Hand-over after the customer visit.

The customer is a small workshop that builds drones to order, each for one aerial-advertising crew. It expects about 25 a year. It wants an electric multirotor advertising drone that carries a hanging banner over evening events and lights it.

What the crews need:
- A banner of up to 2.5 kg, shared equally by two hanging points at least 600 mm apart.
- 12 minutes in the air.
- Take-off mass of at most 12 kg with the heaviest banner, and full thrust of at least 1.6 times that weight.
- Crowds are near, so it must still land under control, banner on, after any one motor fails.
- It travels ready to fly in a van bay 1.7 m square and 450 mm high.
- It uses the crews' own lithium polymer packs: six cells, 22.2 V, 8 Ah, 165 x 50 x 50 mm, 1 kg each.
- A downward floodlight of at least 10 W, set by hand to 40° forward or back, that holds its aim in flight. The pilot must also read the drone's heading in the dark.
- Balance must be adjustable on site.
- While the banner is being hung, the motors must be locked out by a hand control that is reached from below the rotors.
- Outdoor use in dry weather, from grass or tarmac.
- A broken arm, motor or motor controller is changed on site with hand tools and no soldering.

Cost aim: 3,500 euros of parts and shop time per drone, without packs.

The workshop does light metalwork and electronic assembly. It has no dust extraction for cutting fibre laminates, and it will only pay for forming tools that it can make itself.

**Design reasoning**

**What a banner, a crowd and a van ask for**

I take 7.0 kg as the design mass without banner. Aluminium structure and full wiring could bring it to about 8.4 kg, an estimate to be weighed, so I size lift for 8.4 + 2.5 = 10.9 kg, or 107 N. A third pack would lengthen the flight, but 11.9 kg leaves almost nothing for its leads and fuse under the 12 kg limit. Two packs it is: 2 x 22.2 V x 8 Ah = 355 Wh.

**Eight rotors, so that one may fail**

A 41 mm motor with a 368 mm propeller gives 25 N. When one fails, the others must be throttled unevenly to keep the craft level and on its heading. Six rotors would then leave 4 x 25 = 100 N, about the weight even of that lighter craft, with nothing left for control. Eight leave 141 N: 25 N from each of the four rotors nearest the failed one, 10.4 N from each of the next two and 20.7 N from the opposite one. Four arms with stacked pairs would be more compact, but each lower propeller works in the wash of the upper one, and the van has room for a flat star.

On a 525 mm radius, neighbouring motors stand 402 mm apart and the tips clear by 34 mm. The span is 1,418 mm, so the arms need no folding hinges.

In a loaded hover each rotor lifts 13.4 N. The ideal power is 96 W; at 65% blade efficiency that is 148 W, or 0.28 N m at 5,000 rpm. The direct-drive motor is rated 0.4 N m and peaks at 0.6, so a reducer would only add weight. Motors are bought balanced, with their bearings. A turned 7075 adapter centres each propeller on the shaft's end and drives it by two flats, so the hub does not rely on its nut's friction.

**Arms that stay stiff and come off**

Carbon tube would be lighter, but the workshop cannot cut or drill it, and buying it in finished works against the cost aim. I use 6061 tube, 20 x 1.2 mm, sawn and drilled in one jig.

From the outer root clamp's face to the motor is 417 mm: 25 N x 417 mm = 10.4 N m, on 314 mm³, is 33 MPa. Stiffness decides. The tip rises 2.8 mm at full thrust; a 16 mm tube of the same wall would rise 5.7 mm. The 12 mm hole for the phase wires is in the tube's side, near the neutral axis; at that section the tube's top bears 25 x 340 / 294 = 29 MPa.

Split clamps hold each arm at 59 and 104 mm from the centre, and two more hold the motor plate. All the metal halves are milled to one outline, so one milling set-up for the outline serves 66 pieces in each drone. A screw tip in a hole at each end sets reach and keeps the motor upright.

**A centre made of flat sheet**

Two 2 mm laser-cut plates, 230 mm across, enclose the root clamps and share the arms' bending. A 1.5 mm deck above carries flight controller and radios under a vacuum-formed polycarbonate cover; its forming dome is a tool the workshop can make. Below, two ABS half-panels close off the power board and slide out sideways past the landing gear.

**One bar for banner and packs**

The lamp hangs far out in front, so something heavy must move to balance it. Packs fixed on the centre frame would need ballast. Instead, both packs are strapped to the banner's crossbar, and the bar slides along the skids. From its starting place 30 mm behind the centre, each further 10 mm moves the centre of mass by 2.4 x 10 / 8.4, about 3 mm.

A round tube would not seat the packs, so the bar is flat 6061, 970 x 30 x 5 mm. Its hooks are 690 mm apart. Each pulls 12.3 N at up to 194 mm outside a skid, which makes about 22 MPa at the bolt slots.

Seen from the front, the packs sit 50 mm left of centre, because their plugs need the space between pack ends and right skid. That puts the centre of mass about 2.0 x 50 / 8.4 = 12 mm to the left, or 2.0 x 50 / 10.9 = 9 mm with the heaviest banner. Plain bolt holes would leave all of it to the rotors, so the U-bolts stand in slots along the bar, which let it slide up to 20 mm to the right with packs and banner. With the heaviest banner that moves the centre of mass by (2.4 + 2.5) x 20 / 10.9 = 9 mm, the whole offset. Without a banner it moves 2.4 x 20 / 8.4 = 6 mm, and the rotors must trim the other 6 mm. The slots end there because the packs are then 19 mm from the nearer plug, and their leads need that room to bend.

**Skids for grass**

Two 10 mm rails hang in rubber grommets under the centre. Four legs, routed from 6 mm plate, grip rails and skids in bored, slit seats. The skids stand 342 mm apart on rubber feet. Rails and skids are 7075 tube with a 1.5 mm wall: the more loaded saddle puts about 27 N on a skid between legs 340 mm apart, which makes 30 MPa.

**A lamp that keeps its aim**

Twelve diodes in two strings take 700 mA at about 18 V, some 12.5 W. They sit on a finned aluminium sink that turns between two struts. A plain clamp screw would slacken with vibration. Two disc springs press fibre washers with 550 N and hold about 1.1 N m; the lamp needs 0.2 kg x 9.81 x 95 mm = 0.19 N m. A pin in two notches stops it 45° either way, at least 46 mm clear of propeller and ground level. Light strips under three arms, long on the two front diagonals and short at the rear, show the heading.

**Power, wires and radio**

Each pack has its own anti-spark plug and 80 A fuse, so the craft can still land if one pack drops out. A shorted pack would draw on the other, whose equal fuse may blow first; a one-way switch for each pack has to be designed. Four leads run along the right rail to a round power board under the centre. Eight keyed plugs feed 40 A speed controllers, against 500 W / 22.2 V = 23 A at a motor's peak. Phase wires enter the arms 185 mm from the centre and run inside them to the motors. The compass stands on a mast, away from the heavy currents. A printed nylon holder at the rear carries the aerials below the metal plates and the arming button below the rotors.

**Building and mending**

Power board and lamp board are glass-fibre laminate, and must be bought in ready cut. Power-board sockets and pack leads are soldered on the bench. Lower clamp halves go on the lower plate, arms are laid in from above, and upper halves and upper plate follow over the standing bolts. Then come power board, controllers, deck, landing gear, bar and lamp; covers, packs and propellers go on last.

To change an arm with its motor, take off the deck, unplug three bullets, slacken four nuts and remove one key screw. Four of the arms also carry lights, whose lead is unplugged at the power board, behind the belly panels; the front arm's lamps must be moved to the new arm. A controller comes out once one belly panel half is off, or both for the front and rear arms, which lie over the seam.

**Against the brief**

- Banner 2.5 kg, points at least 600 mm apart: met, 1.25 kg a hook at 690 mm.
- 12 minutes: to be tested. At 1,500 W it takes 300 of 355 Wh; if a loaded hover draws 90 A, it falls to about 9 minutes, and a lighter frame or larger propellers on longer arms are needed.
- 12 kg: not shown. The estimate, 10.9 kg, leaves 1.1 kg; a finished craft must be weighed before release.
- Thrust 1.6 times weight: met, 200 / 107 = 1.87.
- Landing after a motor failure: enough thrust at 141 N; control to be tested.
- Van bay: met, 1,468 mm long with the lamp level, 1,418 mm wide, 395 mm high.
- The crews' packs: met, two used.
- Floodlight: met, about 12.5 W and 45° each way. Holding aim in flight, lighting the whole banner and reading the heading at night are to be tested.
- Balance on site: met with the heaviest banner, as the bar slides along the skids and 20 mm sideways in its slots. Without a banner it is missed: 6 mm of the sideways offset stays for the rotors to trim, until the slots allow 42 mm and the plugs make room.
- Lock-out from below the rotors: met by the arming button, which sits 137 mm below the propellers and cuts the throttle signals.
- Dry weather: met; the motors are open for cooling and must not fly in rain.
- Grass and tarmac: to be tested. The hook eyes clear hard ground by only 3.5 mm, so the hooks lie on the ground after landing. Where the feet sink further, the eyes strike: larger feet must lift them, and the van bay leaves 55 mm.
- Repair without soldering: met.
- 3,500 euros: not costed; parts and shop time have still to be priced. Aluminium tube and sheet, the shared clamp outline, bought motors and the shop-made forming dome serve it.
- 25 a year: not shown. The cover's dome is the only forming tool, but the shop hours, with 25 x 66 = 1,650 clamp halves to mill, have to be worked out.

design.py (build123d, millimetres) builds the pieces and their assembly, and ends with product, the parts list, where each made piece names the folder of its shop programs. Its other words: bodies: what moves as one, the first standing still; joins: how the copies of a body hold; joints: a tree, each at 0 in the pose drawn; holds_by: the pair that keeps a setting, or hand, or load; stops: copies that meet at the end of a range; cables: drawn only; order: each copy with the way it comes from, and how far; show: about six seconds of the product at work; slack: loose by nature, but captive; yearly: how many are made in a year; spec: the ratings, loads, sizes and flows of such a product; drives: what moves each axis; tools: tool points with their payload; balances: it walks, flies, swims or balances. Part 1 of 3:

FILE: design.py
"""Banner octocopter: eight direct-drive rotors, hooped landing gear, banner crossbar and flood lamp."""
import math

from build123d import *


# Airframe; heights count from the plane of the arms
ARMS, MOTOR_R, FLIGHT_Z = 8, 525, 700
ARM_PITCH = 360 / ARMS
ARM_D, ARM_WALL, ARM_FROM, ARM_LENGTH = 20, 1.2, 52, 505
CLAMP_W, CLAMP_H, CLAMP_T, CLAMP_GAP, CLAMP_BOLTS = 33, 12, 8, 0.6, 26
ROOT_CLAMPS = (59, 104)
TIP_CLAMP_PITCH = 49
TIP_CLAMPS = (MOTOR_R - TIP_CLAMP_PITCH / 2, MOTOR_R + TIP_CLAMP_PITCH / 2)
KEY_HOLE, KEYS_AT = 3.2, (ROOT_CLAMPS[0], TIP_CLAMPS[1])  # the tip of a screw in the first and last clamp keeps arm and motor from turning
KEY_HEAD_HOLE = 6.5  # in the upper plate, round the head of each root's key screw
CLAMP_LEAD_IN, TUBE_CHAMFER = 0.5, 0.5  # together more than the clamp's gap, so that a spare arm lifts the slack upper halves as it slides in
STUD_GRIP = 6  # length of the thread in a root clamp
WIRE_ENTRY_R, MOTOR_LEAD_D, PACK_LEAD_D = 185, 3.5, 5.5
WIRE_HOLE_D, GROMMET_BORE = 12, 10  # beside two leads a grommet leaves 6.2 mm for the third's bullet plug, which is 5 mm over its sleeve
LEAD_WAY_R = 13  # from the motor's axis to where its leads go down into the arm
TUBE_PLUG_L, TUBE_PLUG_HEAD, RUBBER_GRIP = 5, 1, 0.97
M3_CLEAR, M3_CORE, M4_CLEAR, M4_CORE, LEAD_IN, WASHER_T = 3.4, 2.5, 4.5, 3.3, 0.3, 0.5
TAP_DEPTH, PILOT_DEPTH = 7.5, 9.5  # blind M3
HUB_D, PLATE_T = 230, 2
PLATE_FACE = CLAMP_H + PLATE_T
LOWER_WINDOW_R, UPPER_WINDOW_R, WINDOW_D, HUB_OPENING = 86, 77, 22, 102
BOARD_WINDOW = (62, 22)  # a cross in the lower plate, over the power board's tall parts and the joints of the pack leads
POST_R, POST_AF, DECK_POST, BELLY_POST, BELLY_POST_R = 96, 6, 25, 18, 102
DECK_POST_ANGLE = 67.5
DECK_D, DECK_T, BELLY_D, BELLY_T = 204, 1.5, 214, 1.5
BELLY_SEAM, LEAD_NOTCH = 0.4, (12, 36)
CLINCH_HOLE = 4.2  # self-clinching nut M3
DECK_Z = PLATE_FACE + DECK_POST
DECK_TOP = DECK_Z + DECK_T
BELLY_Z = -PLATE_FACE - BELLY_POST - BELLY_T
COVER_D, COVER_FOOT_D, COVER_H, COVER_T, COVER_CORNER, COVER_DRAFT, COVER_SCREW_R = 171, 146, 34, 1, 20, 10, 81

# Motor, a bought outrunner; heights count from its foot
MOTOR_D, BASE_H, FOOT_PCD, SHAFT_RELIEF_D = 41, 8, 25, 10  # foot: four M3 on a 25 mm circle
VENT_R, VENT_D = 14, 10
STATOR_D, STATOR_BORE, STATOR_Z, STATOR_H, STATOR_SEAT_D, TEETH, TOOTH_W, YOKE_D, SHOE_T = 35, 14, 12, 16, 17, 12, 3, 19, 1.3
COIL_END, BEARING_TUBE_H = 2.5, 30
POLES, MAGNET_T, MAGNET_W, MAGNET_H = 14, 1, 6, 17
RING_Z, RING_TOP = 8.6, 32
RING_BORE, CAP_SPIGOT_T, CAP_SPIGOT_H = 37.6, 1, 3  # the flux ring's bore holds the magnets and centres the cap
BELL_SHOULDER = ((MOTOR_D / 2, 35), (17, 39), (12, 43), (10, 46))  # radius, height
BELL_GROOVES, GROOVE_W, GROOVE_DEPTH, BELL_TOP = (13, 20, 27, 33), 0.8, 0.3, 50
CAP_VENTS, CAP_VENT_R, CAP_VENT_D = 6, 14.5, 6
SHAFT_D, SHAFT_PLAY, PILOT_H, CLIP_D, CLIP_T = 5, 0.04, 3, 8, 1.2
ADAPTER_PCD, ADAPTER_SCREW_D, ADAPTER_HOLE, ADAPTER_THREAD = 15, 2.5, 2.9, 6.5  # top of the bell: four M2.5 on a 15 mm circle round the shaft's end
FLANGE_D, FLANGE_T, PROP_SEAT, STUD_D, STUD_TOP, STUD_THREAD = 22, 3, 61, 6, 79.5, 10  # M6 propeller stud
DRIVE_D, DRIVE_FLATS, DRIVE_H, DRIVE_PLAY = 8, 6.3, 7, 0.1  # multirotor propeller bore: 8 mm with two flats
ADAPTER_BORE_DEPTH, ADAPTER_HEAD_ROOM = 4.5, 5
PROP_D, PROP_PITCH, PROP_HUB_D, PROP_HUB_H, PROP_WASHER_T = 368, 140, 14, 8, 1.6
BLADE = ((4, 9, 5, 12), (14, 12, 3.6, 24), (32, 24, 3, 30), (58, 35, 2.8, None), (85, 38, 2.6, None), (112, 37, 2.3, None),
         (138, 33, 2, None), (160, 26, 1.6, None), (176, 18, 1.2, None), (PROP_D / 2, 10, 0.8, None))  # radius, chord, thickness, angle
BLADE_LEAD, BLADE_RISE = 0.1, 5
BLADE_ANGLES = (-78, -31, 68, -24, 18, -25, 3, -5)

# Landing gear
RAIL_D, RAIL_WALL, RAIL_X, RAIL_Z, RAIL_LENGTH = 10, 1.5, 33, -59, 416
TUBE_SEAT_D, COLLAR_BORE = 10.04, 10.1  # h9 drawn tube in a leg's H7 seat: 0.02 to 0.07 of play once both are anodised
HANGER_Y, HANGER_W, HANGER_EYE_D, HANGER_SCREWS, GEAR_T = 62, 24, 14, 13, 6
HANGER_H = -RAIL_Z - PLATE_FACE
GROMMET_LIP, COLLAR_D, COLLAR_W, COLLAR_SCREW_D, COLLAR_SCREW_L = 2, 20, 10, 5, 5
HOOP_Y, SKID_X, SKID_Z, SKID_LENGTH = 170, 171, -263, 420
LEG_FOOT = (SKID_X - RAIL_X, SKID_Z - RAIL_Z)
EAR_L, EAR_H, EAR_SCREW, SLIT_W, FOOT_RING_R = 12.5, 8, 8, 2, 9
RELIEF_L, RELIEF_ANGLE = 15, 25  # the slit runs on behind the rail, so that the upper jaw closes like a lever
LEG_BOLTS = ((1, -16), (16, 0))
LEG_OUTER, LEG_INNER = ((8, 13), (112, -45)), ((12, -22), (113, -66))
LEG_SLOTS = ((((27, -3), (43, -5), (59, -11)), 8), (((71, -19), (84, -28), (96, -39)), 5))
BRIDGE_DROP, BRIDGE_BAR = 31, 18
FOOT_D, FOOT_L, FOOT_Y = 25, 18, 195

# Batteries, strapped on the crossbar
PACK_L, PACK_W, PACK_H, PACK_X, PACK_CORNER, PACK_TAPER = 165, 50, 50, -50, 4, 10
PAD_L, PAD_W, PAD_T = 150, 28, 3
STRAP_X, STRAP_W, STRAP_T, STRAP_LAP = (-100, -22), 22, 1.5, 45
FRONT_STRAP_Y, FRONT_STRAP_TOP = (-196, -152), -20

# Crossbar and banner hangers
BAR_LENGTH, BAR_W, BAR_T, SLEEVE_L, SLEEVE_T, HOOK_X = 970, 30, 5, 42, 0.6, 345
SADDLE_H, U_BOLT_PITCH, U_BOLT_LEG = 2, 13, 18
BAR_Z = SKID_Z + RAIL_D / 2 + SADDLE_H
BAR_Y = 30  # the bar is slid along the skids until packs and banner balance the lamp
BAR_SLIDE = 20  # and to the right in its slots, as the packs sit to the left
PACK_Z = BAR_Z + BAR_T + PAD_T
EYE_BORE, EYE_WIRE, EYE_DROP, EYE_SHANK = 9, 3, 8.5, 11
HOOK_WIRE, HOOK_WIDE, HOOK_NARROW, HOOK_SPAN, HOOK_LEAN, GATE_L = 5, 10, 6.5, 51, 30, 26
GATE_RIVETS, GATE_RIVET_D = 21, 2
S_WIRE, S_R, S_SPAN, S_TURN = 3, 7.5, 22, -65
LINE_D, LINE_LEANS = 4, (12, 5)
SWING_DROP = EYE_DROP + (EYE_BORE - HOOK_WIRE) / 2

# Lamps, on the front arm
# The lamp turns half of its travel up and half down from level; at its lower stop it stands 46 mm above the soles
FRONT_ARM, LAMP_CLAMP_R, PIVOT_R, PIVOT_Z, LAMP_TILT, LAMP_TRAVEL = 6, 474, 585, -97, 8, 90
SADDLE_CLAMPS = (LAMP_CLAMP_R - 10, LAMP_CLAMP_R + 10)
STRUT_ANGLE, STRUT_HOLES, STRUT_W, STRUT_T, STRUT_HEAD_R, LUG_W = 35, (114, 136), 10, 3, 12, 12
STOP_PIN_R, STOP_PIN_D, STOP_PIN_L, PIVOT_HOLE, LUG_TAIL = 9.5, 4, 20, 4.2, 5
FRICTION_D, FRICTION_T = 9, 0.5  # a fibre washer on each side of the lug
DISC_D, DISC_T, DISC_FREE, DISC_FITTED = 12, 0.6, 1, 0.7  # two disc springs press with 550 N, which holds 1.1 N m against the lamp's 0.19
STRUT_GAP = LUG_W + 2 * FRICTION_T
LAMP_FROM, LAMP_L, LAMP_W, SINK_W, SINK_H, SINK_FLOOR = 16, 158, 56, 54, 9, 3
FIN_T, FIN_GAP, FINS = 2, 5, 3
LAMP_MID = LAMP_FROM + LAMP_L / 2
GAP_PAD_T, BOARD_T, LENS_T, LENS_D, LENS_RISE = 0.5, 1.6, 6, 20, 3
LED_PITCH, LED_ROWS = (25.5, 26), (6, 2)
LAMP_SCREWS = (-2 * LED_PITCH[0], 0, 2 * LED_PITCH[0])
LAMP_INLET, LAMP_INLET_D, LAMP_PAD_PITCH = (-73, LUG_W / 2 + FIN_GAP / 2), 5, 2.4
SPOT_R, SPOT_Y, SPOT_D, SPOT_H, SPOT_STEM_D, SPOT_STEM_L, SPOT_EAR_T = 447, 17, 22, 13, 8, 9, 3
DRIVER_R, DRIVER = 302, (36, 22, 15)
STRIP_W, STRIP_DROP, STRIP_END, LONG_STRIP, SHORT_STRIP, STRIP_PITCH = 8, 12.6, 487, 170, 110, 10
LONG_STRIP_ARMS, SHORT_STRIP_ARM = (5, 7), 2
ROOT_TIE_R, TIE_W, TIE_T = 149, 3.6, 1
TIES = [(2, 382), (2, 472), (5, 285), (5, 322), (5, 412), (5, 472), (7, 285), (7, 412), (7, 472)]
LAMP_TIES = (263, 341, 403)

# Electrics
POWER_BOARD_D, BOARD_POST, BOARD_HOLES = 100, 5, 30.5  # under the lower plate; M3 on a 30.5 mm square
BOARD_TOP = -PLATE_FACE - BOARD_POST
BOARD_Z = BOARD_TOP - BOARD_T
INLET_Y, INLET_HOLE = (5.6, 11.4), 4.2
SOCKET, SOCKET_WALL, SOCKET_PINS_R, SOCKET_PITCH, SOCKET_HOLE, PLUG_NOSE, PLUG_GRIP = (17.5, 15.5, 8.2), 1, 34, 7.2, 2.7, 7.5, 9  # XT60I
SIGNAL_PIN, SIGNAL_SLOT = 3.65, (2, 1)  # the XT60I's third contact
SOCKET_MOUTH = SOCKET_PINS_R - 1 + SOCKET[0]
LIGHT_OUTLETS = {SHORT_STRIP_ARM: 1, LONG_STRIP_ARMS[0]: -1, FRONT_ARM: 1, LONG_STRIP_ARMS[1]: 1}  # lit arms, and the side of each on which its socket lies
FUSE, FUSE_GAP = (12, 41, 8), 6  # MIDI fuse, right behind each pack's socket
LEAD_PITCH, RAIL_TIE_Y = INLET_Y[1] - INLET_Y[0], 104
SIGNAL_PLUG, REGULATOR_PLUG = (12, 0), (22, 0)
ESC, ESC_R = (52, 19, 8), 107
CONTROLLER, DAMPER_T, RECEIVER, RADIO, REGULATOR, BUZZER = (36, 54, 14), 4, (22, 40, 10), (44, 22, 10), (30, 40, 10), (14, 8)
RECEIVER_AT, RADIO_AT, REGULATOR_AT, BUZZER_AT = (-46, 0), (0, 50), (80, 0), (-14, -56)
HARNESS_WAY, FRONT_WAY, REAR_WAY, WAY_D, WAY_BORE = (36, 0), (0, -42), (-38, 38), 22, 18  # grommets in the deck
ANTENNA_HOLE, ANTENNA_HOLE_D, ANTENNA_SLOT, ANTENNA_LEAD_D = (15, -92), 8, 4, 2.6  # open to the deck's rim, so that the lead goes in sideways with its plug on
MAST_AT, MAST_D, MAST_HOLE, MAST_L, MAST_FOOT_D, MAST_FOOT_H, MAST_SOCKET, MAST_BOSS_D = (0, -93), 4, 4.05, 60, 14, 16, 8.5, 8
DISH_D, DISH_T, DISH_H, ANTENNA_D, ANTENNA_H = 36, 2, 10, 52, 11
MAST_PIN_R, MAST_PIN_D, MAST_PIN_L, MAST_PIN_DEPTH = 4.7, 2, 5, 3.5  # keeps the compass on its heading
MAST_Z = DECK_TOP + MAST_FOOT_H - MAST_SOCKET
STATUS, STATUS_RISE, STATUS_CLIP_L = (28, 9, 26), 20, 14
PLUG, CONTACT_D, CONTACT_PITCH, PLUG_RISE, PLUGS_AT = (19, 21, 10), 4.5, 11, 35, ((98, 72, -175), (82, 82, -222))  # XT90
BALANCE_PLUG, BALANCE_PLUG_AT = (12, 18, 5), (92, 22, -132)

# Aerials and arming button, on a holder behind the rear bridge; places count from the screw under the bridge
HOLDER_W, HOLDER_T, HOLDER_WALL_Y, HOLDER_H, HOLDER_FOOT_W, SHELF_W = 48, 3, 12, 42, 24, 18
BUTTON_AT, BUTTON_D, BUTTON_L = (9, 28), 8, 12
WHIP_AT, WHIP_D, WHIP_L, SMA_D, SMA_L, SMA_AF, SMA_NUT_T, FERRULE_L = (-15, 30), 9, 72, 6.35, 11, 8, 2, 8  # SMA, 1/4-36
AERIAL_AT, AERIAL_D, AERIAL_L, AERIAL_SPREAD, AERIAL_BOSS_D, AERIAL_BOSS_L = (12, HOLDER_WALL_Y - 2, -7), 3, 65, 45, 7, 16

UP = (Align.CENTER, Align.CENTER, Align.MIN)
DOWN = (Align.CENTER, Align.CENTER, Align.MAX)


def polar(radius, angle):
    return radius * math.cos(math.radians(angle)), radius * math.sin(math.radians(angle))


def turned(points):
    """The half section of a round piece, from (radius, height) points."""
    with BuildSketch(Plane.XZ) as section:
        Polygon(*points, align=None)
    return section.sketch


def clamp_bolts(stations):
    return [(r, side * CLAMP_BOLTS / 2) for r in stations for side in (-1, 1)]


ROOT_BOLTS = clamp_bolts(ROOT_CLAMPS)
HANGERS_AT = [(x, y) for x in (-RAIL_X, RAIL_X) for y in (-HANGER_Y, HANGER_Y)]
HANGER_HOLES = [(x + side * HANGER_SCREWS / 2, y) for x, y in HANGERS_AT for side in (-1, 1)]
DECK_POSTS = [polar(POST_R, DECK_POST_ANGLE + 90 * k) for k in range(4)]
BELLY_POSTS = [polar(BELLY_POST_R, ARM_PITCH * (k + 0.5)) for k in range(ARMS)]
BOARD_POSTS = [(x * BOARD_HOLES / 2, y * BOARD_HOLES / 2) for x in (-1, 1) for y in (-1, 1)]
COVER_SCREWS = [polar(COVER_SCREW_R, 45 + 90 * k) for k in range(4)]
MOTOR_SCREWS = [polar(FOOT_PCD / 2, 45 + 90 * k) for k in range(4)]
ADAPTER_SCREWS = [polar(ADAPTER_PCD / 2, 90 * k) for k in range(4)]
BASE_VENTS = [polar(VENT_R, 90 * k) for k in range(4)]
CAP_VENTS_AT = [polar(CAP_VENT_R, 360 / CAP_VENTS * (k + 0.5)) for k in range(CAP_VENTS)]
COLLARS_AT = [(x, math.copysign(HANGER_Y - GEAR_T / 2 - GROMMET_LIP - COLLAR_W / 2, y)) for x, y in HANGERS_AT]
BRIDGE_HOLES = [(side * (RAIL_X + x), y) for side in (1, -1) for x, y in LEG_BOLTS]
U_BOLT_HOLES = [x + side * U_BOLT_PITCH / 2 for x in (-SKID_X, SKID_X) for side in (-1, 1)]
STRUT_BOLTS = [polar(reach, 180 - STRUT_ANGLE) for reach in STRUT_HOLES]
LEDS_AT = [((i - (LED_ROWS[0] - 1) / 2) * LED_PITCH[0], (j - 0.5) * LED_PITCH[1]) for j in range(LED_ROWS[1]) for i in range(LED_ROWS[0])]
FIN_SLOTS = [side * (LUG_W / 2 + FIN_GAP / 2 + k * (FIN_GAP + FIN_T)) for side in (-1, 1) for k in range(FINS)]


# Centre frame

def centre_plate(window_r):
    """What both centre plates share: the disc, the clamp bolts and the windows between the arms."""
    with BuildSketch() as plate:
        Circle(HUB_D / 2)
        with PolarLocations(0, ARMS), Locations(*ROOT_BOLTS):
            Circle(M3_CLEAR / 2, mode=Mode.SUBTRACT)
        with PolarLocations(window_r, ARMS, ARM_PITCH / 2):
            Circle(WINDOW_D / 2, mode=Mode.SUBTRACT)
    return plate.sketch


def make_lower_plate():
    with BuildPart() as plate:
        with BuildSketch():
            add(centre_plate(LOWER_WINDOW_R))
            for turn in (0, 90):
                RectangleRounded(*BOARD_WINDOW, 4, rotation=turn, mode=Mode.SUBTRACT)
            with Locations(*HANGER_HOLES, *BELLY_POSTS, *BOARD_POSTS):
                Circle(M3_CLEAR / 2, mode=Mode.SUBTRACT)
        extrude(amount=PLATE_T)
    return plate.part


def make_upper_plate():
    with BuildPart() as plate:
        with BuildSketch():
            add(centre_plate(UPPER_WINDOW_R))
            Circle(HUB_OPENING / 2, mode=Mode.SUBTRACT)
            with Locations(*DECK_POSTS):
                Circle(M3_CLEAR / 2, mode=Mode.SUBTRACT)
            with PolarLocations(KEYS_AT[0], ARMS):
                Circle(KEY_HEAD_HOLE / 2, mode=Mode.SUBTRACT)
            with Locations(*HANGERS_AT):
                SlotCenterToCenter(HANGER_SCREWS, 7, mode=Mode.SUBTRACT)  # the key's way to the hanger screws
        extrude(amount=PLATE_T)
    return plate.part


def make_deck():
    with BuildPart() as deck:
        with BuildSketch() as outline:
            Circle(DECK_D / 2)
            with Locations(ANTENNA_HOLE):
                Circle(ANTENNA_HOLE_D / 2, mode=Mode.SUBTRACT)
                Rectangle(ANTENNA_SLOT, DECK_D, align=(Align.CENTER, Align.MAX), mode=Mode.SUBTRACT)
            fillet(outline.vertices().filter_by(lambda v: abs(abs(v.X - ANTENNA_HOLE[0]) - ANTENNA_SLOT / 2) < 0.01), 1)
            with Locations(*DECK_POSTS, MAST_AT):
                Circle(M3_CLEAR / 2, mode=Mode.SUBTRACT)
            with Locations(*COVER_SCREWS):
                Circle(CLINCH_HOLE / 2, mode=Mode.SUBTRACT)
            with Locations((MAST_AT[0] + MAST_PIN_R, MAST_AT[1])):
                Circle(MAST_PIN_D / 2 + 0.1, mode=Mode.SUBTRACT)
            with GridLocations(2 * REAR_WAY[1], 2 * REAR_WAY[1], 2, 2):
                Circle(WAY_D / 2, mode=Mode.SUBTRACT)  # air for the electronics
            with Locations(HARNESS_WAY, FRONT_WAY):
                Circle(WAY_D / 2, mode=Mode.SUBTRACT)
        extrude(amount=DECK_T)
    return deck.part


def make_belly_panel():
    """One of two halves. Its notches are open to the seam, so that it slides out sideways past the rail hangers and the pack leads."""
    with BuildPart() as panel:
        with BuildSketch():
            Circle(BELLY_D / 2)
            with Locations((BELLY_SEAM / 2, 0)):
                Rectangle(BELLY_D, BELLY_D + 2, align=(Align.MAX, Align.CENTER), mode=Mode.SUBTRACT)
            with Locations(*BELLY_POSTS):
                Circle(M3_CLEAR / 2, mode=Mode.SUBTRACT)
            with GridLocations(0, 2 * HANGER_Y, 1, 2):
                RectangleRounded(2 * RAIL_X + HANGER_W + 2, GEAR_T + 2, 1, mode=Mode.SUBTRACT)
            RectangleRounded(*LEAD_NOTCH, 5, mode=Mode.SUBTRACT)
        extrude(amount=BELLY_T)
    return panel.part


def cover_form(skin, rim):
    """The solid dome on the deck, skin larger all round than the cover's inside."""
    foot = COVER_FOOT_D / 2 + skin
    crown = foot - COVER_H * math.tan(math.radians(COVER_DRAFT))
    with BuildPart() as dome:
        with BuildSketch(Plane.XZ) as section:
            Polygon((0, -5), (rim, -5), (rim, skin), (foot, skin), (crown, COVER_H + skin), (0, COVER_H + skin), align=None)
            fillet(section.vertices().filter_by(lambda v: abs(v.X - crown) < 0.01), COVER_CORNER + skin)
            fillet(section.vertices().filter_by(lambda v: abs(v.X - foot) < 0.01), 4 - skin)
        revolve(axis=Axis.Z)
    return dome.part


def make_cover():
    outside, inside = cover_form(COVER_T, COVER_D / 2), cover_form(0, COVER_D / 2 + 5)
    with BuildPart() as cover:
        add(outside)
        add(inside, mode=Mode.SUBTRACT)
        with Locations(*COVER_SCREWS):
            Hole(M3_CLEAR / 2)
    return cover.part


def make_post(length):
    with BuildPart() as post:
        with BuildSketch():
            RegularPolygon(POST_AF / 2, 6, major_radius=False)
            Circle(1.5, mode=Mode.SUBTRACT)
        extrude(amount=length)
    return post.part


# Arms

WIRE_ENTRY = Pos(WIRE_ENTRY_R, 0) * Rot(90, 0, 0)


def make_tube(length):
    with BuildPart() as tube:
        Cylinder(RAIL_D / 2, length)
        chamfer(tube.edges().filter_by(GeomType.CIRCLE), TUBE_CHAMFER)
        Hole(RAIL_D / 2 - RAIL_WALL)
    return tube.part


def make_rail():
    return make_tube(RAIL_LENGTH)


def make_skid():
    return make_tube(SKID_LENGTH)


def make_arm():
    with BuildPart() as arm:
        with BuildSketch(Plane.YZ.offset(ARM_FROM)):
            Circle(ARM_D / 2)
            Circle(ARM_D / 2 - ARM_WALL, mode=Mode.SUBTRACT)
        extrude(amount=ARM_LENGTH)
        chamfer(arm.edges().filter_by(GeomType.CIRCLE).group_by(SortBy.RADIUS)[-1], TUBE_CHAMFER)
        with Locations(*[(r, 0) for r in KEYS_AT]):
            Cylinder(KEY_HOLE / 2, ARM_D, align=UP, mode=Mode.SUBTRACT)
        with Locations(WIRE_ENTRY):  # in the side, where thrust and landings hardly stress the tube
            Cylinder(WIRE_HOLE_D / 2, ARM_D, align=UP, mode=Mode.SUBTRACT)
        with Locations((MOTOR_R - LEAD_WAY_R, 0)):
            Cylinder(WIRE_HOLE_D / 2, ARM_D, align=UP, mode=Mode.SUBTRACT)
    return arm.part


def tube_clamp_outline():
    with BuildSketch() as outline:
        with Locations((0, CLAMP_GAP / 2)):
            Rectangle(CLAMP_W, CLAMP_H - CLAMP_GAP / 2, align=(Align.CENTER, Align.MIN))
        fillet(outline.vertices(), 0.8)
        Circle(ARM_D / 2, mode=Mode.SUBTRACT)
    return outline.sketch


def clamp_blank():
    """What all clamp halves share: the outline, with a lead-in at both ends of the bore."""
    outline, bore = tube_clamp_outline(), ARM_D / 2
    with BuildPart() as blank:
        extrude(outline, amount=CLAMP_T / 2, both=True)
        with Locations(Plane.XY.offset(CLAMP_T / 2), (-Plane.XY).offset(CLAMP_T / 2)):
            Cone(bore - CLAMP_LEAD_IN, bore + CLAMP_LEAD_IN, 2 * CLAMP_LEAD_IN, align=DOWN, mode=Mode.SUBTRACT)
    return blank.part


def make_tube_clamp():
    """Half of a split clamp; the halves stand apart, so that the bolts, at 0.6 N m, squeeze the tube."""
    blank = clamp_blank()
    with BuildPart() as clamp:
        add(blank)
        with Locations(Plane.XZ), GridLocations(CLAMP_BOLTS, 0, 2, 1):
            Hole(M3_CLEAR / 2)
    return clamp.part


def make_keyed_clamp():
    """A half that is backed by a plate, with a thread in its crown for the key screw."""
    plain = make_tube_clamp()
    with BuildPart() as clamp:
        add(plain)
        with Locations(Plane.XZ):
            Hole(1.5)
    return clamp.part


def make_root_clamp():
    """The half that is screwed to the lower plate; its two bolts stand on as studs for the upper half and the upper plate."""
    blank = clamp_blank()
    with BuildPart() as clamp:
        add(blank)
        with Locations(Plane.XZ.offset(STUD_GRIP - CLAMP_H)), GridLocations(CLAMP_BOLTS, 0, 2, 1):
            Hole(1.5)
            Cylinder(M3_CLEAR / 2, CLAMP_H, align=UP, mode=Mode.SUBTRACT)
    return clamp.part


def make_wire_grommet():
    with BuildPart() as grommet:
        for diameter, outside, inside in ((WIRE_HOLE_D + 2, 0.9, 0), (WIRE_HOLE_D, 0, -ARM_WALL), (WIRE_HOLE_D + 1.2, -ARM_WALL, -ARM_WALL - 0.7)):
            with BuildPart():
                with BuildSketch(Plane.YZ):
                    Circle(ARM_D / 2 + outside)
                    Circle(ARM_D / 2 + inside, mode=Mode.SUBTRACT)
                extrude(amount=WIRE_HOLE_D, both=True)
                Cylinder(diameter / 2, ARM_D, align=UP, mode=Mode.INTERSECT)
        Hole(GROMMET_BORE / 2)
    return grommet.part


def make_lead_sleeve():
    """A grommet whose neck goes on through the motor plate, up to the motor's base."""
    grommet, root = make_wire_grommet(), ARM_D / 2 - 1
    with BuildPart() as sleeve:
        add(grommet)
        with Locations((0, 0, root)):
            Cylinder(WIRE_HOLE_D / 2 - 0.1, PLATE_FACE - root, align=UP)
        Hole(GROMMET_BORE / 2)
    return sleeve.part


def make_tube_plug():
    with BuildPart() as plug:
        Cylinder(ARM_D / 2 - TUBE_CHAMFER, TUBE_PLUG_HEAD, align=UP)
        chamfer(plug.edges().group_by(Axis.Z)[-1], TUBE_CHAMFER)
        Cylinder((ARM_D / 2 - ARM_WALL) / RUBBER_GRIP, TUBE_PLUG_L, align=DOWN)
        Cylinder(ARM_D / 2 - ARM_WALL - 1.5, TUBE_PLUG_L, align=DOWN, mode=Mode.SUBTRACT)
    return plug.part


def make_motor_plate():
    with BuildPart() as plate:
        with BuildSketch() as outline:
            RectangleRounded(TIP_CLAMP_PITCH + CLAMP_T + 1, CLAMP_W + 1, 3)
            Circle(MOTOR_D / 2 + 1)
            fillet(outline.vertices().filter_by(lambda v: abs(v.X) < MOTOR_D / 2 - 2 and abs(abs(v.Y) - (CLAMP_W + 1) / 2) < 0.01), 8)
            with Locations(*MOTOR_SCREWS):
                Circle(M3_CLEAR / 2, mode=Mode.SUBTRACT)
            with GridLocations(TIP_CLAMP_PITCH, CLAMP_BOLTS / 2, 2, 3):
                Circle(M3_CLEAR / 2, mode=Mode.SUBTRACT)
            Circle(SHAFT_RELIEF_D / 2, mode=Mode.SUBTRACT)
            with GridLocations(0, 2 * VENT_R, 1, 2):
                Circle(VENT_D / 2, mode=Mode.SUBTRACT)
            with GridLocations(2 * LEAD_WAY_R, 0, 2, 1):  # one takes the lead sleeve, whichever way round the plate lies
                Circle(WIRE_HOLE_D / 2, mode=Mode.SUBTRACT)
        extrude(amount=PLATE_T)
    return plate.part


def tie_outline(radius, width, levels, grow):
    """A band round a tube and what lies under it, which is width wide at each of the levels below the tube's axis."""
    corners = [(width / 2, -level) for level in levels]
    first = Vector(corners[0])
    x, y = polar(radius, math.degrees(math.atan2(first.Y, first.X) + math.acos(radius / first.length)))
    with BuildSketch() as outline:
        with BuildLine():
            ThreePointArc((x, y), (0, radius), (-x, y))
            Polyline((-x, y), *[(-u, v) for u, v in corners], *corners[::-1], (x, y))
        make_face()
        if grow:
            offset(amount=grow)
    return outline.sketch


def make_cable_tie(width=STRIP_W, levels=(STRIP_DROP,), head=50, radius=ARM_D / 2):
    outside, inside = tie_outline(radius, width, levels, TIE_T), tie_outline(radius, width, levels, 0)
    with BuildPart() as tie:
        with BuildSketch(Plane.YZ):
            add(outside)
            add(inside, mode=Mode.SUBTRACT)
        extrude(amount=TIE_W / 2, both=True)
        with Locations(Rot(head, 0, 0) * Pos(0, 0, radius + TIE_T / 2)):
            Box(TIE_W + 2.4, 6, 5, align=UP)
    return tie.part


def make_rail_tie():
    """Round the right rail and the four pack leads: it takes the pull on the plugs off the power board."""
    return make_cable_tie(4 * LEAD_PITCH, (RAIL_D / 2, RAIL_D / 2 + PACK_LEAD_D), 0, RAIL_D / 2)


# Motor and propeller

FLANGE_TOP, DRIVE_TOP = BELL_TOP + FLANGE_T, PROP_SEAT + DRIVE_H
DRIVE_R, DRIVE_FLAT_Y = (DRIVE_D - DRIVE_PLAY) / 2, (DRIVE_FLATS - DRIVE_PLAY) / 2
ADAPTER_OUTSIDE = [(FLANGE_D / 2, BELL_TOP), (FLANGE_D / 2, FLANGE_TOP - 0.5), (FLANGE_D / 2 - 0.5, FLANGE_TOP), (PROP_HUB_D / 2, FLANGE_TOP), (PROP_HUB_D / 2, PROP_SEAT),
                   (DRIVE_R, PROP_SEAT), (DRIVE_R, DRIVE_TOP - LEAD_IN), (DRIVE_R - LEAD_IN, DRIVE_TOP), (STUD_D / 2, DRIVE_TOP), (STUD_D / 2, STUD_TOP - 0.7), (STUD_D / 2 - 0.7, STUD_TOP)]


def make_motor_base():
    with BuildPart() as base:
        Cylinder(MOTOR_D / 2, BASE_H, align=UP)
        chamfer(base.edges().group_by(Axis.Z)[0], 1)
        Cylinder(STATOR_SEAT_D / 2, STATOR_Z, align=UP)
        Cylinder(STATOR_BORE / 2, BEARING_TUBE_H, align=UP)
        Hole((SHAFT_D + SHAFT_PLAY) / 2)
        with Locations(*BASE_VENTS):
            Hole(VENT_D / 2)
        with Locations(*MOTOR_SCREWS):
            Hole(1.5)
    return base.part


def make_stator():
    with BuildPart() as stator:
        with BuildSketch(Plane.XY.offset(STATOR_Z)):
            Circle(STATOR_D / 2)
            Circle(STATOR_D / 2 - SHOE_T, mode=Mode.SUBTRACT)
            with PolarLocations(STATOR_D / 2, TEETH, 180 / TEETH):
                Rectangle(4, 2, mode=Mode.SUBTRACT)
            Circle(YOKE_D / 2)
            with PolarLocations((YOKE_D + STATOR_D) / 4 - 0.75, TEETH):
                Rectangle((STATOR_D - YOKE_D) / 2, TOOTH_W)
            Circle(STATOR_BORE / 2, mode=Mode.SUBTRACT)
        extrude(amount=STATOR_H)
    return stator.part


def make_winding():
    inner, outer, middle = YOKE_D / 2 + 0.4, STATOR_D / 2 - SHOE_T - 0.6, STATOR_Z + STATOR_H / 2
    with BuildPart() as coil:
        for radius, width in ((inner, 4.8), (outer, 7.6)):
            with BuildSketch(Plane.YZ.offset(radius)), Locations((0, middle)):
                RectangleRounded(width, STATOR_H + 2 * COIL_END, 2)
        loft()
        with Locations((0, 0, middle)):
            Box(STATOR_D, TOOTH_W, STATOR_H, mode=Mode.SUBTRACT)
    with BuildPart() as winding:
        with BuildSketch(Plane.XY.offset(STATOR_Z - COIL_END - 0.5)):
            Circle(outer - 0.2)
            Circle(inner + 1.5, mode=Mode.SUBTRACT)
        extrude(amount=1)
        with PolarLocations(0, TEETH):
            add(coil.part)
    return winding.part


def make_magnet_set():  # fourteen magnets on their spacing comb
    outside, bottom = RING_BORE / 2, STATOR_Z + (STATOR_H - MAGNET_H) / 2
    with BuildPart() as magnets:
        with BuildSketch(Plane.XY.offset(bottom - 1)):
            Circle(outside)
            Circle(RING_BORE / 2 - MAGNET_T, mode=Mode.SUBTRACT)
        extrude(amount=MAGNET_H + 1)
        with BuildSketch(Plane.XY.offset(bottom)), PolarLocations(outside, POLES):
            Rectangle(6, math.pi * (RING_BORE - MAGNET_T) / POLES - MAGNET_W)
        extrude(amount=MAGNET_H, mode=Mode.SUBTRACT)
    return magnets.part


def make_flux_ring():
    """The steel wall of the bell, which closes the field behind the magnets."""
    with BuildPart() as ring:
        with BuildSketch(Plane.XZ):
            Polygon((RING_BORE / 2, RING_Z), (MOTOR_D / 2, RING_Z), (MOTOR_D / 2, RING_TOP), (RING_BORE / 2, RING_TOP), align=None)
            with Locations(*[(MOTOR_D / 2, z) for z in BELL_GROOVES if z < RING_TOP]):
                Rectangle(2 * GROOVE_DEPTH, GROOVE_W, mode=Mode.SUBTRACT)
        revolve(axis=Axis.Z)
    return ring.part


def make_motor_bell():
    """Cap, shaft and circlip, which the motor's maker bonds into the flux ring and balances with it; the shaft's end is the adapter's pilot."""
    shaft, pilot, tube_top = SHAFT_D / 2, (SHAFT_D - SHAFT_PLAY) / 2, BEARING_TUBE_H + 0.1
    spigot_bore, spigot_end = RING_BORE / 2 - CAP_SPIGOT_T, RING_TOP - CAP_SPIGOT_H
    inside = [(0, -CLIP_T), (CLIP_D / 2, -CLIP_T), (CLIP_D / 2, -0.1), (shaft, -0.1), (shaft, tube_top), (CLIP_D / 2, tube_top), (CLIP_D / 2, RING_TOP),
              (spigot_bore, RING_TOP), (spigot_bore, spigot_end), (RING_BORE / 2, spigot_end), (RING_BORE / 2, RING_TOP)]
    outside = [(MOTOR_D / 2, RING_TOP), *BELL_SHOULDER, (BELL_SHOULDER[-1][0], BELL_TOP), (pilot, BELL_TOP), (pilot, BELL_TOP + PILOT_H - LEAD_IN),
               (pilot - LEAD_IN, BELL_TOP + PILOT_H), (0, BELL_TOP + PILOT_H)]
    with BuildPart() as bell:
        with BuildSketch(Plane.XZ):
            Polygon(*inside, *outside, align=None)
            with Locations(*[(MOTOR_D / 2, z) for z in BELL_GROOVES if z > RING_TOP]):
                Rectangle(2 * GROOVE_DEPTH, GROOVE_W, mode=Mode.SUBTRACT)
        revolve(axis=Axis.Z)
        with Locations(*CAP_VENTS_AT):
            Hole(CAP_VENT_D / 2)
        with Locations(*[(x, y, BELL_TOP) for x, y in ADAPTER_SCREWS]):
            Cylinder(ADAPTER_SCREW_D / 2, ADAPTER_THREAD, align=DOWN, mode=Mode.SUBTRACT)
    return bell.part


def make_prop_adapter():
    """Centred on the shaft's end, and bolted through its flange to the top of the bell. Its seat is as wide as the propeller's hub, and two flats drive that hub.
    The lock nut takes 1.5 N m: about 1000 N, which is 15 MPa on the nylon and holds 1 N m by friction; the flats alone bear the 0.6 N m peak."""
    floor = BELL_TOP + ADAPTER_BORE_DEPTH
    bore = [(0, STUD_TOP), (0, floor + 1.45), (SHAFT_D / 2, floor), (SHAFT_D / 2, BELL_TOP + LEAD_IN), (SHAFT_D / 2 + LEAD_IN, BELL_TOP)]
    with BuildPart() as adapter:
        revolve(turned(ADAPTER_OUTSIDE + bore), Axis.Z)
        with Locations((0, 0, PROP_SEAT)), GridLocations(0, 2 * DRIVE_FLAT_Y + DRIVE_D, 1, 2):
            Box(DRIVE_D, DRIVE_D, DRIVE_H, align=UP, mode=Mode.SUBTRACT)
        with Locations((0, 0, FLANGE_TOP)), Locations(*ADAPTER_SCREWS):
            Hole(ADAPTER_HOLE / 2)
            Cylinder(ADAPTER_HEAD_ROOM / 2, PROP_SEAT - FLANGE_TOP, align=UP, mode=Mode.SUBTRACT)
    return adapter.part


def make_propeller(hand):
    """hand 1 lifts when it turns anticlockwise seen from above, -1 clockwise."""
    with BuildPart() as blade:
        for radius, chord, thick, angle in BLADE:
            angle = angle or math.degrees(math.atan(PROP_PITCH / (2 * math.pi * radius)))
            nose, tail = chord / 2 * hand, -chord / 2 * hand
            ahead, rise = BLADE_LEAD * (chord - BLADE[0][1]) * hand, BLADE_RISE * (1 - (1 - radius / (PROP_D / 2)) ** 2)
            camber = 0.1 * thick if radius < PROP_HUB_D / 2 else 0.02 * chord
            with BuildSketch(Plane.YZ.offset(radius) * Pos(0, PROP_HUB_H / 2 + rise) * Rot(0, 0, hand * angle) * Pos(ahead, 0)):
                with BuildLine():
                    Spline((tail, 0), (-0.2 * chord * hand, camber + 0.4 * thick), (0.2 * chord * hand, camber + 0.48 * thick), (nose, 0))
                    Spline((nose, 0), (0.2 * chord * hand, camber - 0.48 * thick), (-0.2 * chord * hand, camber - 0.4 * thick), (tail, 0))
                make_face()
        loft()
    with BuildPart() as propeller:
        Cylinder(PROP_HUB_D / 2, PROP_HUB_H, align=UP)
        with PolarLocations(0, 2):
            add(blade.part)
        with BuildSketch():
            Circle(DRIVE_D / 2)
            Rectangle(2 * DRIVE_D, DRIVE_FLATS, mode=Mode.INTERSECT)
        extrude(amount=PROP_HUB_H, mode=Mode.SUBTRACT)
        chamfer(propeller.faces().filter_by(Plane.XY).sort_by(Axis.Z)[0].inner_wires()[0].edges(), LEAD_IN)
    return propeller.part


# Landing gear

def hanger_outline():
    with BuildSketch() as outline:
        Rectangle(HANGER_W, HANGER_H, align=(Align.CENTER, Align.MIN))
        Circle(HANGER_W / 2)
        Circle(HANGER_EYE_D / 2, mode=Mode.SUBTRACT)
        with Locations((0, HANGER_H / 2)):
            SlotOverall(18, 9, rotation=90, mode=Mode.SUBTRACT)
    return outline.sketch


def make_rail_hanger():
    with BuildPart() as hanger:
        extrude(hanger_outline(), amount=GEAR_T / 2, both=True)
        with Locations(Plane.XZ.offset(-HANGER_H)), GridLocations(HANGER_SCREWS, 0, 2, 1):
            Cylinder(1.5, TAP_DEPTH, align=UP, mode=Mode.SUBTRACT)
            Cylinder(M3_CORE / 2, PILOT_DEPTH, align=UP, mode=Mode.SUBTRACT)
    return hanger.part


def make_grommet(hole, wall, bore):
    with BuildPart() as grommet:
        Cylinder(hole / 2, wall)
        with Locations((0, 0, -(wall + GROMMET_LIP) / 2), (0, 0, (wall + GROMMET_LIP) / 2)):
            Cylinder(hole / 2 + 0.8, GROMMET_LIP)
        Hole(bore / 2)
    return grommet.part


def make_deck_grommet():
    """Slit, to go round the antenna's lead; the slit is turned away from the deck's slot."""
    ring = make_grommet(ANTENNA_HOLE_D, DECK_T, ANTENNA_SLOT)
    with BuildPart() as grommet:
        add(ring)
        Box(0.2, ANTENNA_HOLE_D, ANTENNA_HOLE_D, align=(Align.CENTER, Align.MIN, Align.CENTER), mode=Mode.SUBTRACT)
    return grommet.part


def make_rail_collar():
    with BuildPart() as collar:
        Cylinder(COLLAR_D / 2, COLLAR_W)
        chamfer(collar.edges().filter_by(GeomType.CIRCLE), 1)
        Hole(COLLAR_BORE / 2)
        with Locations(Plane.XZ):
            Cylinder(COLLAR_SCREW_D / 2, COLLAR_D, align=UP, mode=Mode.SUBTRACT)
    return collar.part


def leg_outline():
    """A leg, about the rail's axis: a curved blade with two windows and a pair of clamping ears at each end."""
    x, y = LEG_FOOT
    heel = (x - math.sqrt(FOOT_RING_R ** 2 - EAR_H ** 2), y - EAR_H)
    instep, back = (x - 3, y + EAR_H), (x + FOOT_RING_R, y)
    chin, throat, brow, crown = (-5, LEG_INNER[0][1]), (-5, -EAR_H), (-4, EAR_H), (1, LEG_OUTER[0][1])
    with BuildSketch() as outline:
        with BuildLine():
            Polyline(LEG_INNER[0], chin, throat, (-EAR_L, -EAR_H), (-EAR_L, EAR_H), brow, crown, LEG_OUTER[0])
            ThreePointArc(*LEG_OUTER, back)
            ThreePointArc(back, (x, y - FOOT_RING_R), heel)
            Polyline(heel, (x - EAR_L, y - EAR_H), (x - EAR_L, y + EAR_H), instep)
            ThreePointArc(instep, *LEG_INNER[::-1])
        make_face()
        for corners, radius in (((brow, heel), 2.5), ((chin, throat), 4), ((instep, crown), 5), ((LEG_INNER[0], back), 20)):
            for corner in corners:
                fillet(outline.vertices().sort_by_distance((*corner, 0))[0], radius)
        for points, width in LEG_SLOTS:
            SlotArc(Edge.make_three_point_arc(*points), width, mode=Mode.SUBTRACT)
    return outline.sketch


def make_leg():
    """Both clamp screws take 0.5 N m, about 830 N: the seats grip from 250 N, and ears and rings stay under 230 MPa at the most play."""
    with BuildPart() as leg:
        extrude(leg_outline(), amount=GEAR_T / 2, both=True)
        with BuildSketch():
            SlotCenterPoint(polar(RELIEF_L / 2, RELIEF_ANGLE), polar(RELIEF_L, RELIEF_ANGLE), SLIT_W)
        extrude(amount=GEAR_T / 2, both=True, mode=Mode.SUBTRACT)
        with Locations(*LEG_BOLTS):
            Hole(M4_CLEAR / 2)
        for centre, head in (((0, 0), 1), (LEG_FOOT, -1)):
            with Locations(centre):
                Hole(TUBE_SEAT_D / 2)
                Box(EAR_L + 1, SLIT_W, GEAR_T, align=(Align.MAX, Align.CENTER, Align.CENTER), mode=Mode.SUBTRACT)
                with Locations(Pos(-EAR_SCREW, 0) * Rot(-90 * head, 0, 0)):
                    Cylinder(M3_CLEAR / 2, EAR_H + 1, align=UP, mode=Mode.SUBTRACT)
                    Cylinder(1.5, EAR_H + 2, align=DOWN, mode=Mode.SUBTRACT)
    return leg.part


def bridge_outline():
    half = [(0, -BRIDGE_DROP), (RAIL_X - 4, -BRIDGE_DROP), (RAIL_X + 23, -8), (RAIL_X + 23, 6), (RAIL_X + 5, 11), (RAIL_X - 10, 11), (RAIL_X - 11, -4),
            (RAIL_X - 17, BRIDGE_BAR - BRIDGE_DROP)]
    with BuildSketch() as outline:
        Polygon(*half[1:], *[(-x, y) for x, y in half[:0:-1]], align=None)
        fillet(outline.vertices(), 4)
        with GridLocations(2 * RAIL_X, 0, 2, 1):
            Circle(RAIL_D / 2 + 0.15, mode=Mode.SUBTRACT)
    return outline.sketch


def make_bridge():
    with BuildPart() as bridge:
        extrude(bridge_outline(), amount=GEAR_T / 2, both=True)
        with Locations(*BRIDGE_HOLES):
            Hole(2)
        with Locations(Plane.XZ.offset(BRIDGE_DROP)):
            Cylinder(1.5, TAP_DEPTH, align=DOWN, mode=Mode.SUBTRACT)
            Cylinder(M3_CORE / 2, PILOT_DEPTH, align=DOWN, mode=Mode.SUBTRACT)
    return bridge.part


def make_rubber_foot():
    with BuildPart() as foot:
        Cylinder(FOOT_D / 2, FOOT_L)
        fillet(foot.edges().filter_by(GeomType.CIRCLE), 3)
        Hole(RAIL_D * RUBBER_GRIP / 2)
    return foot.part


# Batteries

def make_pad(length, width, thick):
    with BuildPart() as pad:
        with BuildSketch():
            RectangleRounded(length, width, 3)
        extrude(amount=thick)
    return pad.part


def make_battery_pad():
    return make_pad(PAD_L, PAD_W, PAD_T)


def make_damping_pad():
    return make_pad(CONTROLLER[0] - 2, CONTROLLER[1] - 2, DAMPER_T)


def make_case(size, radius=1.5):
    """The case of a bought unit, standing on z = 0."""
    with BuildPart() as case:
        Box(*size, align=UP)
        fillet(case.edges(), radius)
    return case.part


def make_battery():
    """The sleeve narrows toward the end where the leads come out."""
    with BuildPart() as pack:
        with BuildSketch(Plane.YZ.offset(-PACK_L / 2)), Locations((0, PACK_H / 2)):
            RectangleRounded(PACK_W, PACK_H, PACK_CORNER)
        extrude(amount=PACK_L - PACK_TAPER)
        fillet(pack.faces().sort_by(Axis.X)[0].edges(), PACK_CORNER - 1)
        for x, less in ((PACK_L / 2 - PACK_TAPER, 0), (PACK_L / 2, 2 * PACK_TAPER)):
            with BuildSketch(Plane.YZ.offset(x)), Locations((0, PACK_H / 2)):
                RectangleRounded(PACK_W - less, PACK_H - less, PACK_CORNER)
        loft()
    return pack.part


def make_plug_half():
    with BuildPart() as half:
        with BuildSketch(Plane.YZ):
            RectangleRounded(*PLUG[1:], 3)
            with GridLocations(CONTACT_PITCH, 0, 2, 1):
                Circle(CONTACT_D / 2, mode=Mode.SUBTRACT)
        extrude(amount=PLUG[0])
        chamfer(half.faces().sort_by(Axis.X)[-1].outer_wire().edges(), 1.5)
    return half.part


def make_strap(corners, rounded, radius):
    """A closed hook-and-loop strap across y and z; so many of its first corners are round."""
    with BuildSketch() as loop:
        Polygon(*corners, align=None)
        for corner in corners[:rounded]:
            fillet(loop.vertices().sort_by_distance((*corner, 0))[0], radius)
    with BuildPart() as strap:
        with BuildSketch(Plane.YZ):
            offset(loop.sketch, amount=STRAP_T, mode=Mode.ADD)
            add(loop.sketch, mode=Mode.SUBTRACT)
        extrude(amount=STRAP_W / 2, both=True)
    return strap.part


def make_battery_strap():
    """Round both packs and the crossbar, from the bar's underside; its end laps over itself at the front."""
    side, top = PACK_W / 2, BAR_T + PAD_T + 2 * PACK_H
    corner = Vector(side - PACK_CORNER - BAR_W / 2, BAR_T + PAD_T + PACK_CORNER)
    knee = (side - BAR_W / 2) * math.tan(math.atan2(corner.Y, corner.X) - math.asin(PACK_CORNER / corner.length))
    loop = make_strap([(side, knee), (side, top), (-side, top), (-side, knee), (-BAR_W / 2, 0), (BAR_W / 2, 0)], 4, PACK_CORNER)
    with BuildPart() as strap:
        add(loop)
        with Locations((0, -side - STRAP_T, top - PACK_CORNER - 1)):
            Box(STRAP_W, STRAP_T, STRAP_LAP, align=(Align.CENTER, Align.MAX, Align.MAX))
    return strap.part


def make_front_strap():
    """A spare strap, screwed under the front bridge."""
    front, back = (y + HOOP_Y - GEAR_T for y in FRONT_STRAP_Y)
    top = FRONT_STRAP_TOP - RAIL_Z + BRIDGE_DROP
    loop = make_strap([(front, 0), (back, 0), (back, top / 2), (front + 12, top), (front + 4, top)], 2, 5)
    with BuildPart() as strap:
        add(loop)
        Cylinder(1.6, 3 * STRAP_T, mode=Mode.SUBTRACT)
    return strap.part


# Crossbar and banner hangers

def make_crossbar():
    with BuildPart() as bar:
        Box(BAR_LENGTH, BAR_W, BAR_T, align=UP)
        with BuildSketch():  # each slot takes both legs of a U-bolt, and runs on to the left of them
            with Locations((-SKID_X - BAR_SLIDE / 2, 0), (SKID_X - BAR_SLIDE / 2, 0)):
                SlotCenterToCenter(U_BOLT_PITCH + BAR_SLIDE, M3_CLEAR)
        extrude(amount=BAR_T, mode=Mode.SUBTRACT)
        with GridLocations(2 * HOOK_X, 0, 2, 1):
            Hole(M4_CLEAR / 2)
    return bar.part


def make_bar_sleeve():
    with BuildPart() as sleeve:
        with Locations((SLEEVE_T, 0)):
            Box(SLEEVE_L, BAR_W + 2 * SLEEVE_T, BAR_T + 2 * SLEEVE_T, align=(Align.MAX, Align.CENTER, Align.CENTER))
        fillet(sleeve.edges(), SLEEVE_T)
        Box(SLEEVE_L, BAR_W, BAR_T * RUBBER_GRIP, align=(Align.MAX, Align.CENTER, Align.CENTER), mode=Mode.SUBTRACT)
    return sleeve.part


def make_bar_saddle():
    with BuildPart() as saddle:
        with BuildSketch(Plane.XY.offset(RAIL_D / 2 + SADDLE_H)):
            RectangleRounded(U_BOLT_PITCH + 9, BAR_W - 6, 5)
            with GridLocations(U_BOLT_PITCH, 0, 2, 1):
                Circle(M3_CLEAR / 2, mode=Mode.SUBTRACT)
        extrude(amount=-SADDLE_H - 1.6)
        Cylinder(RAIL_D / 2, BAR_W, rotation=(90, 0, 0), mode=Mode.SUBTRACT)
    return saddle.part


def make_u_bolt():
    radius = U_BOLT_PITCH / 2
    with BuildPart() as bolt:
        with BuildLine(Plane.XZ) as path:
            Line((-radius, U_BOLT_LEG), (-radius, 0))
            ThreePointArc((-radius, 0), (0, -radius), (radius, 0))
            Line((radius, 0), (radius, U_BOLT_LEG))
        with BuildSketch(Plane.XY.offset(U_BOLT_LEG)), Locations((-radius, 0)):
            Circle(1.5)
        sweep(path=path.wire())
    return bolt.part


def make_eye_bolt():
    with BuildPart() as bolt:
        Cylinder(2, EYE_SHANK, align=UP)
        Cylinder(4.5, 2, align=DOWN)
        with Locations((0, 0, -EYE_DROP)):
            Torus((EYE_BORE + EYE_WIRE) / 2, EYE_WIRE / 2, rotation=(0, 90, 0))
    return bolt.part

def wire_loop(top, bottom, span, wire):
    """A closed loop of round wire in the XZ plane: an arc of radius top about the origin, one of radius bottom span below."""
    slant = math.degrees(math.asin((top - bottom) / span))
    (x0, z0), (x1, z1) = polar(top, -slant), polar(bottom, -slant)
    with BuildPart() as loop:
        with BuildLine(Plane.XZ) as path:
            ThreePointArc((-x0, z0), (0, top), (x0, z0))
            Line((x0, z0), (x1, z1 - span))
            ThreePointArc((x1, z1 - span), (0, -bottom - span), (-x1, z1 - span))
            Line((-x1, z1 - span), (-x0, z0))
        with BuildSketch(Plane(path.wire() @ 0, z_dir=path.wire() % 0)):
            Circle(wire / 2)
        sweep(path=path.wire())
    return loop.part


HOOK_SLANT = math.degrees(math.asin((HOOK_WIDE - HOOK_NARROW) / HOOK_SPAN))
GATE = Rot(0, -HOOK_SLANT, 0) * Pos(-HOOK_WIDE, 0, -HOOK_SPAN / 2)


def make_snap_hook():
    loop = wire_loop(HOOK_WIDE, HOOK_NARROW, HOOK_SPAN, HOOK_WIRE)
    with BuildPart() as hook:
        add(loop)
        with Locations(GATE):
            Cylinder(HOOK_WIRE, GATE_L, mode=Mode.SUBTRACT)
    return hook.part


def make_hook_gate():
    with BuildPart() as gate:
        Cylinder(HOOK_WIRE / 2 + 0.5, GATE_L)
        chamfer(gate.edges().filter_by(GeomType.CIRCLE), 0.5)
        with Locations(Plane.XZ), GridLocations(0, GATE_RIVETS, 1, 2):
            Cylinder(GATE_RIVET_D / 2, HOOK_WIRE + 2)
    return gate.part


def make_s_clip():
    loop = wire_loop(S_R, S_R, S_SPAN, S_WIRE)
    with BuildPart() as clip:
        add(loop)
        with Locations((0, 0, -S_SPAN / 2)):
            Cylinder(S_WIRE / 2 - 0.2, 2 * S_R / math.sin(math.radians(55)), rotation=(0, 55, 0))
    return clip.part


LINE_R = (S_WIRE + LINE_D) / 2
HOOK_TIP = (HOOK_SPAN * math.sin(math.radians(HOOK_LEAN)), -HOOK_WIDE - HOOK_SPAN * math.cos(math.radians(HOOK_LEAN)) - HOOK_NARROW)
S_TOP = HOOK_TIP[1] + (HOOK_WIRE + S_WIRE) / 2 + 0.05
S_BOTTOM = S_TOP - 2 * S_R - S_SPAN
LINE_SPAN = (FLIGHT_Z + BAR_Z - SWING_DROP + S_BOTTOM - LINE_R - LINE_D / 2) / math.cos(math.radians(min(LINE_LEANS)))


def make_banner_line():
    """A doubled cord; the banner's rod goes through its lower end."""
    return wire_loop(LINE_R, LINE_R, LINE_SPAN, LINE_D)


# Lamps

def make_lamp_saddle():
    """The lower half of the lamp's two clamps, with a lug for the struts and an ear for each spot lamp."""
    holes = [(PIVOT_R + x - LAMP_CLAMP_R, PIVOT_Z + z) for x, z in STRUT_BOLTS]
    stations = [r - LAMP_CLAMP_R for r in SADDLE_CLAMPS]
    ear, end = SPOT_R - LAMP_CLAMP_R, stations[1] + CLAMP_T / 2
    with BuildPart() as saddle:
        with BuildSketch(Plane.XY.offset(-CLAMP_H)):
            RectangleRounded(2 * end, CLAMP_W + 2, 1.5)
        extrude(amount=CLAMP_H - CLAMP_GAP / 2)
        with BuildSketch(Plane.XY.offset(-CLAMP_H)):
            with Locations(*[((ear + stations[0]) / 2, side * SPOT_Y) for side in (-1, 1)]):
                SlotCenterToCenter(stations[0] - ear, 18)
            with Locations(*[(ear, side * SPOT_Y) for side in (-1, 1)]):
                Circle(SPOT_STEM_D / 2 + 0.25, mode=Mode.SUBTRACT)
        extrude(amount=SPOT_EAR_T)
        with BuildSketch(Plane.XZ) as lug:
            x, z = holes[0]
            Polygon((-end, -8), (-end, -15), (x - 1, z - 10), (x + 10, z - 2), (end, -CLAMP_H), (end, -8), align=None)
            fillet(lug.vertices().filter_by(lambda v: v.X > end + 1), 6)
            with Locations(*holes):
                Circle(M3_CLEAR / 2, mode=Mode.SUBTRACT)
        extrude(amount=STRUT_GAP / 2, both=True)
        Cylinder(ARM_D / 2, 100, rotation=(0, 90, 0), mode=Mode.SUBTRACT)
        with Locations(*clamp_bolts(stations)):
            Hole(M3_CLEAR / 2)
    return saddle.part


def make_lamp_strut():
    """About the lamp's pivot; the stop pin runs in the notch."""
    with BuildPart() as strut:
        with BuildSketch():
            SlotCenterPoint(polar(STRUT_HOLES[1] / 2, 180 - STRUT_ANGLE), STRUT_BOLTS[1], STRUT_W)
            Circle(STRUT_HEAD_R)
            with Locations(Rot(0, 0, LAMP_TRAVEL / 2) * Pos(-STOP_PIN_D / 2, STOP_PIN_D / 2)):
                Rectangle(15, 15, align=(Align.MIN, Align.MAX), mode=Mode.SUBTRACT)
            Circle(STOP_PIN_R - STOP_PIN_D / 2 - 0.5)
            Circle(PIVOT_HOLE / 2, mode=Mode.SUBTRACT)
            with Locations(*STRUT_BOLTS):
                Circle(M3_CLEAR / 2, mode=Mode.SUBTRACT)
        extrude(amount=STRUT_T)
    return strut.part


def sink_outline():
    with BuildSketch() as outline:
        Rectangle(LAMP_L, SINK_W)
        with Locations((-LAMP_MID - LUG_TAIL, 0)):
            Rectangle(LAMP_FROM + LUG_TAIL + 1, LUG_W, align=(Align.MIN, Align.CENTER))
        fillet(outline.vertices().filter_by(lambda v: abs(v.X + LAMP_L / 2) < 0.01 and abs(v.Y) < LUG_W), 3.5)
    return outline.sketch


def make_heat_sink():
    with BuildPart() as sink:
        extrude(sink_outline(), amount=SINK_H)
        with Locations(*[(0, y, SINK_FLOOR) for y in FIN_SLOTS]):
            Box(LAMP_L + 10, FIN_GAP, SINK_H, align=UP, mode=Mode.SUBTRACT)
        with Locations(*[(x, 0) for x in LAMP_SCREWS]):
            Hole(1.5)
        with Locations(LAMP_INLET):
            Hole(LAMP_INLET_D / 2 - 0.25)
        with Locations(Plane.XZ * Pos(-LAMP_MID, SINK_H / 2)):
            Hole(PIVOT_HOLE / 2)
            with Locations((STOP_PIN_R, 0)):
                Hole(STOP_PIN_D / 2)
    return sink.part


def lamp_sheet(thick, inlet):
    with BuildPart() as sheet:
        with BuildSketch():
            RectangleRounded(LAMP_L, SINK_W, 2)
            with Locations(*[(x, 0) for x in LAMP_SCREWS]):
                Circle(1.6, mode=Mode.SUBTRACT)
            if inlet:
                with Locations(LAMP_INLET):
                    Circle(LAMP_INLET_D / 2, mode=Mode.SUBTRACT)
        extrude(amount=thick)
    return sheet.part


def make_thermal_pad():
    return lamp_sheet(GAP_PAD_T, True)


def make_lamp_board():
    return lamp_sheet(BOARD_T, False)


def make_lens_array():
    """Twelve lenses on one plate, which stands on its rim and three bosses over the board."""
    ball = (LENS_D ** 2 / 4 + LENS_RISE ** 2) / (2 * LENS_RISE)
    with BuildPart() as dome:
        with BuildSketch(Plane.XZ):
            with BuildLine():
                Polyline((0, LENS_RISE), (0, 0), (LENS_D / 2, 0))
                RadiusArc((LENS_D / 2, 0), (0, LENS_RISE), -ball)
            make_face()
        revolve(axis=Axis.Z)
    with BuildPart() as lens:
        with BuildSketch():
            RectangleRounded(LAMP_L, LAMP_W, 2)
        extrude(amount=LENS_T)
        with BuildSketch():
            RectangleRounded(LAMP_L - 4, SINK_W - 4, 1)
            with Locations(*[(x, 0) for x in LAMP_SCREWS]):
                Circle(3.5, mode=Mode.SUBTRACT)
        extrude(amount=LENS_T - 2, mode=Mode.SUBTRACT)
        with Locations(*[(x, y, LENS_T) for x, y in LEDS_AT]):
            add(dome.part)
        with Locations(*[(x, 0) for x in LAMP_SCREWS]):
            Hole(M3_CLEAR / 2)
    return lens.part


def make_spot_lamp():
    with BuildPart() as spot:
        Cylinder(SPOT_D / 2, SPOT_H, align=DOWN)
        chamfer(spot.edges().filter_by(GeomType.CIRCLE).sort_by(Axis.Z)[0], 1.5)
        with Locations((0, 0, -SPOT_H)):
            Cylinder(SPOT_D / 2 - 3.5, 2, align=UP, mode=Mode.SUBTRACT)
            with Locations((0, 0, 4)):
                Sphere(6)
        Cylinder(SPOT_STEM_D / 2, SPOT_STEM_L, align=UP)
    return spot.part


def make_light_strip(length):
    with BuildPart() as strip:
        with BuildSketch(Plane.YZ):
            with Locations((0, 1 - STRIP_DROP)):
                Rectangle(STRIP_W, 4, align=(Align.CENTER, Align.MIN))
            Circle(ARM_D / 2, mode=Mode.SUBTRACT)
        extrude(amount=-length)
        with Locations((-length / 2, 0, -STRIP_DROP)), GridLocations(STRIP_PITCH, 0, length // STRIP_PITCH, 1):
            Box(5, 5, 1, align=UP)
    return strip.part


# Antenna mast and electronics

MAST_FOOT = [(MAST_FOOT_D / 2, 0), (MAST_FOOT_D / 2, 4), (MAST_BOSS_D / 2, 7), (MAST_BOSS_D / 2, MAST_FOOT_H - 0.5), (MAST_BOSS_D / 2 - 0.5, MAST_FOOT_H)]
ARROW = ((0, -14), (6, -2), (-6, -2))  # the heading mark on compass and flight controller
DISH = [(DISH_D / 2, 0), (DISH_D / 2, DISH_T - 0.5), (DISH_D / 2 - 0.5, DISH_T), (MAST_BOSS_D / 2 + 1, DISH_T), (MAST_BOSS_D / 2, DISH_T + 1), (MAST_BOSS_D / 2, DISH_H - 0.5), (MAST_BOSS_D / 2 - 0.5, DISH_H)]
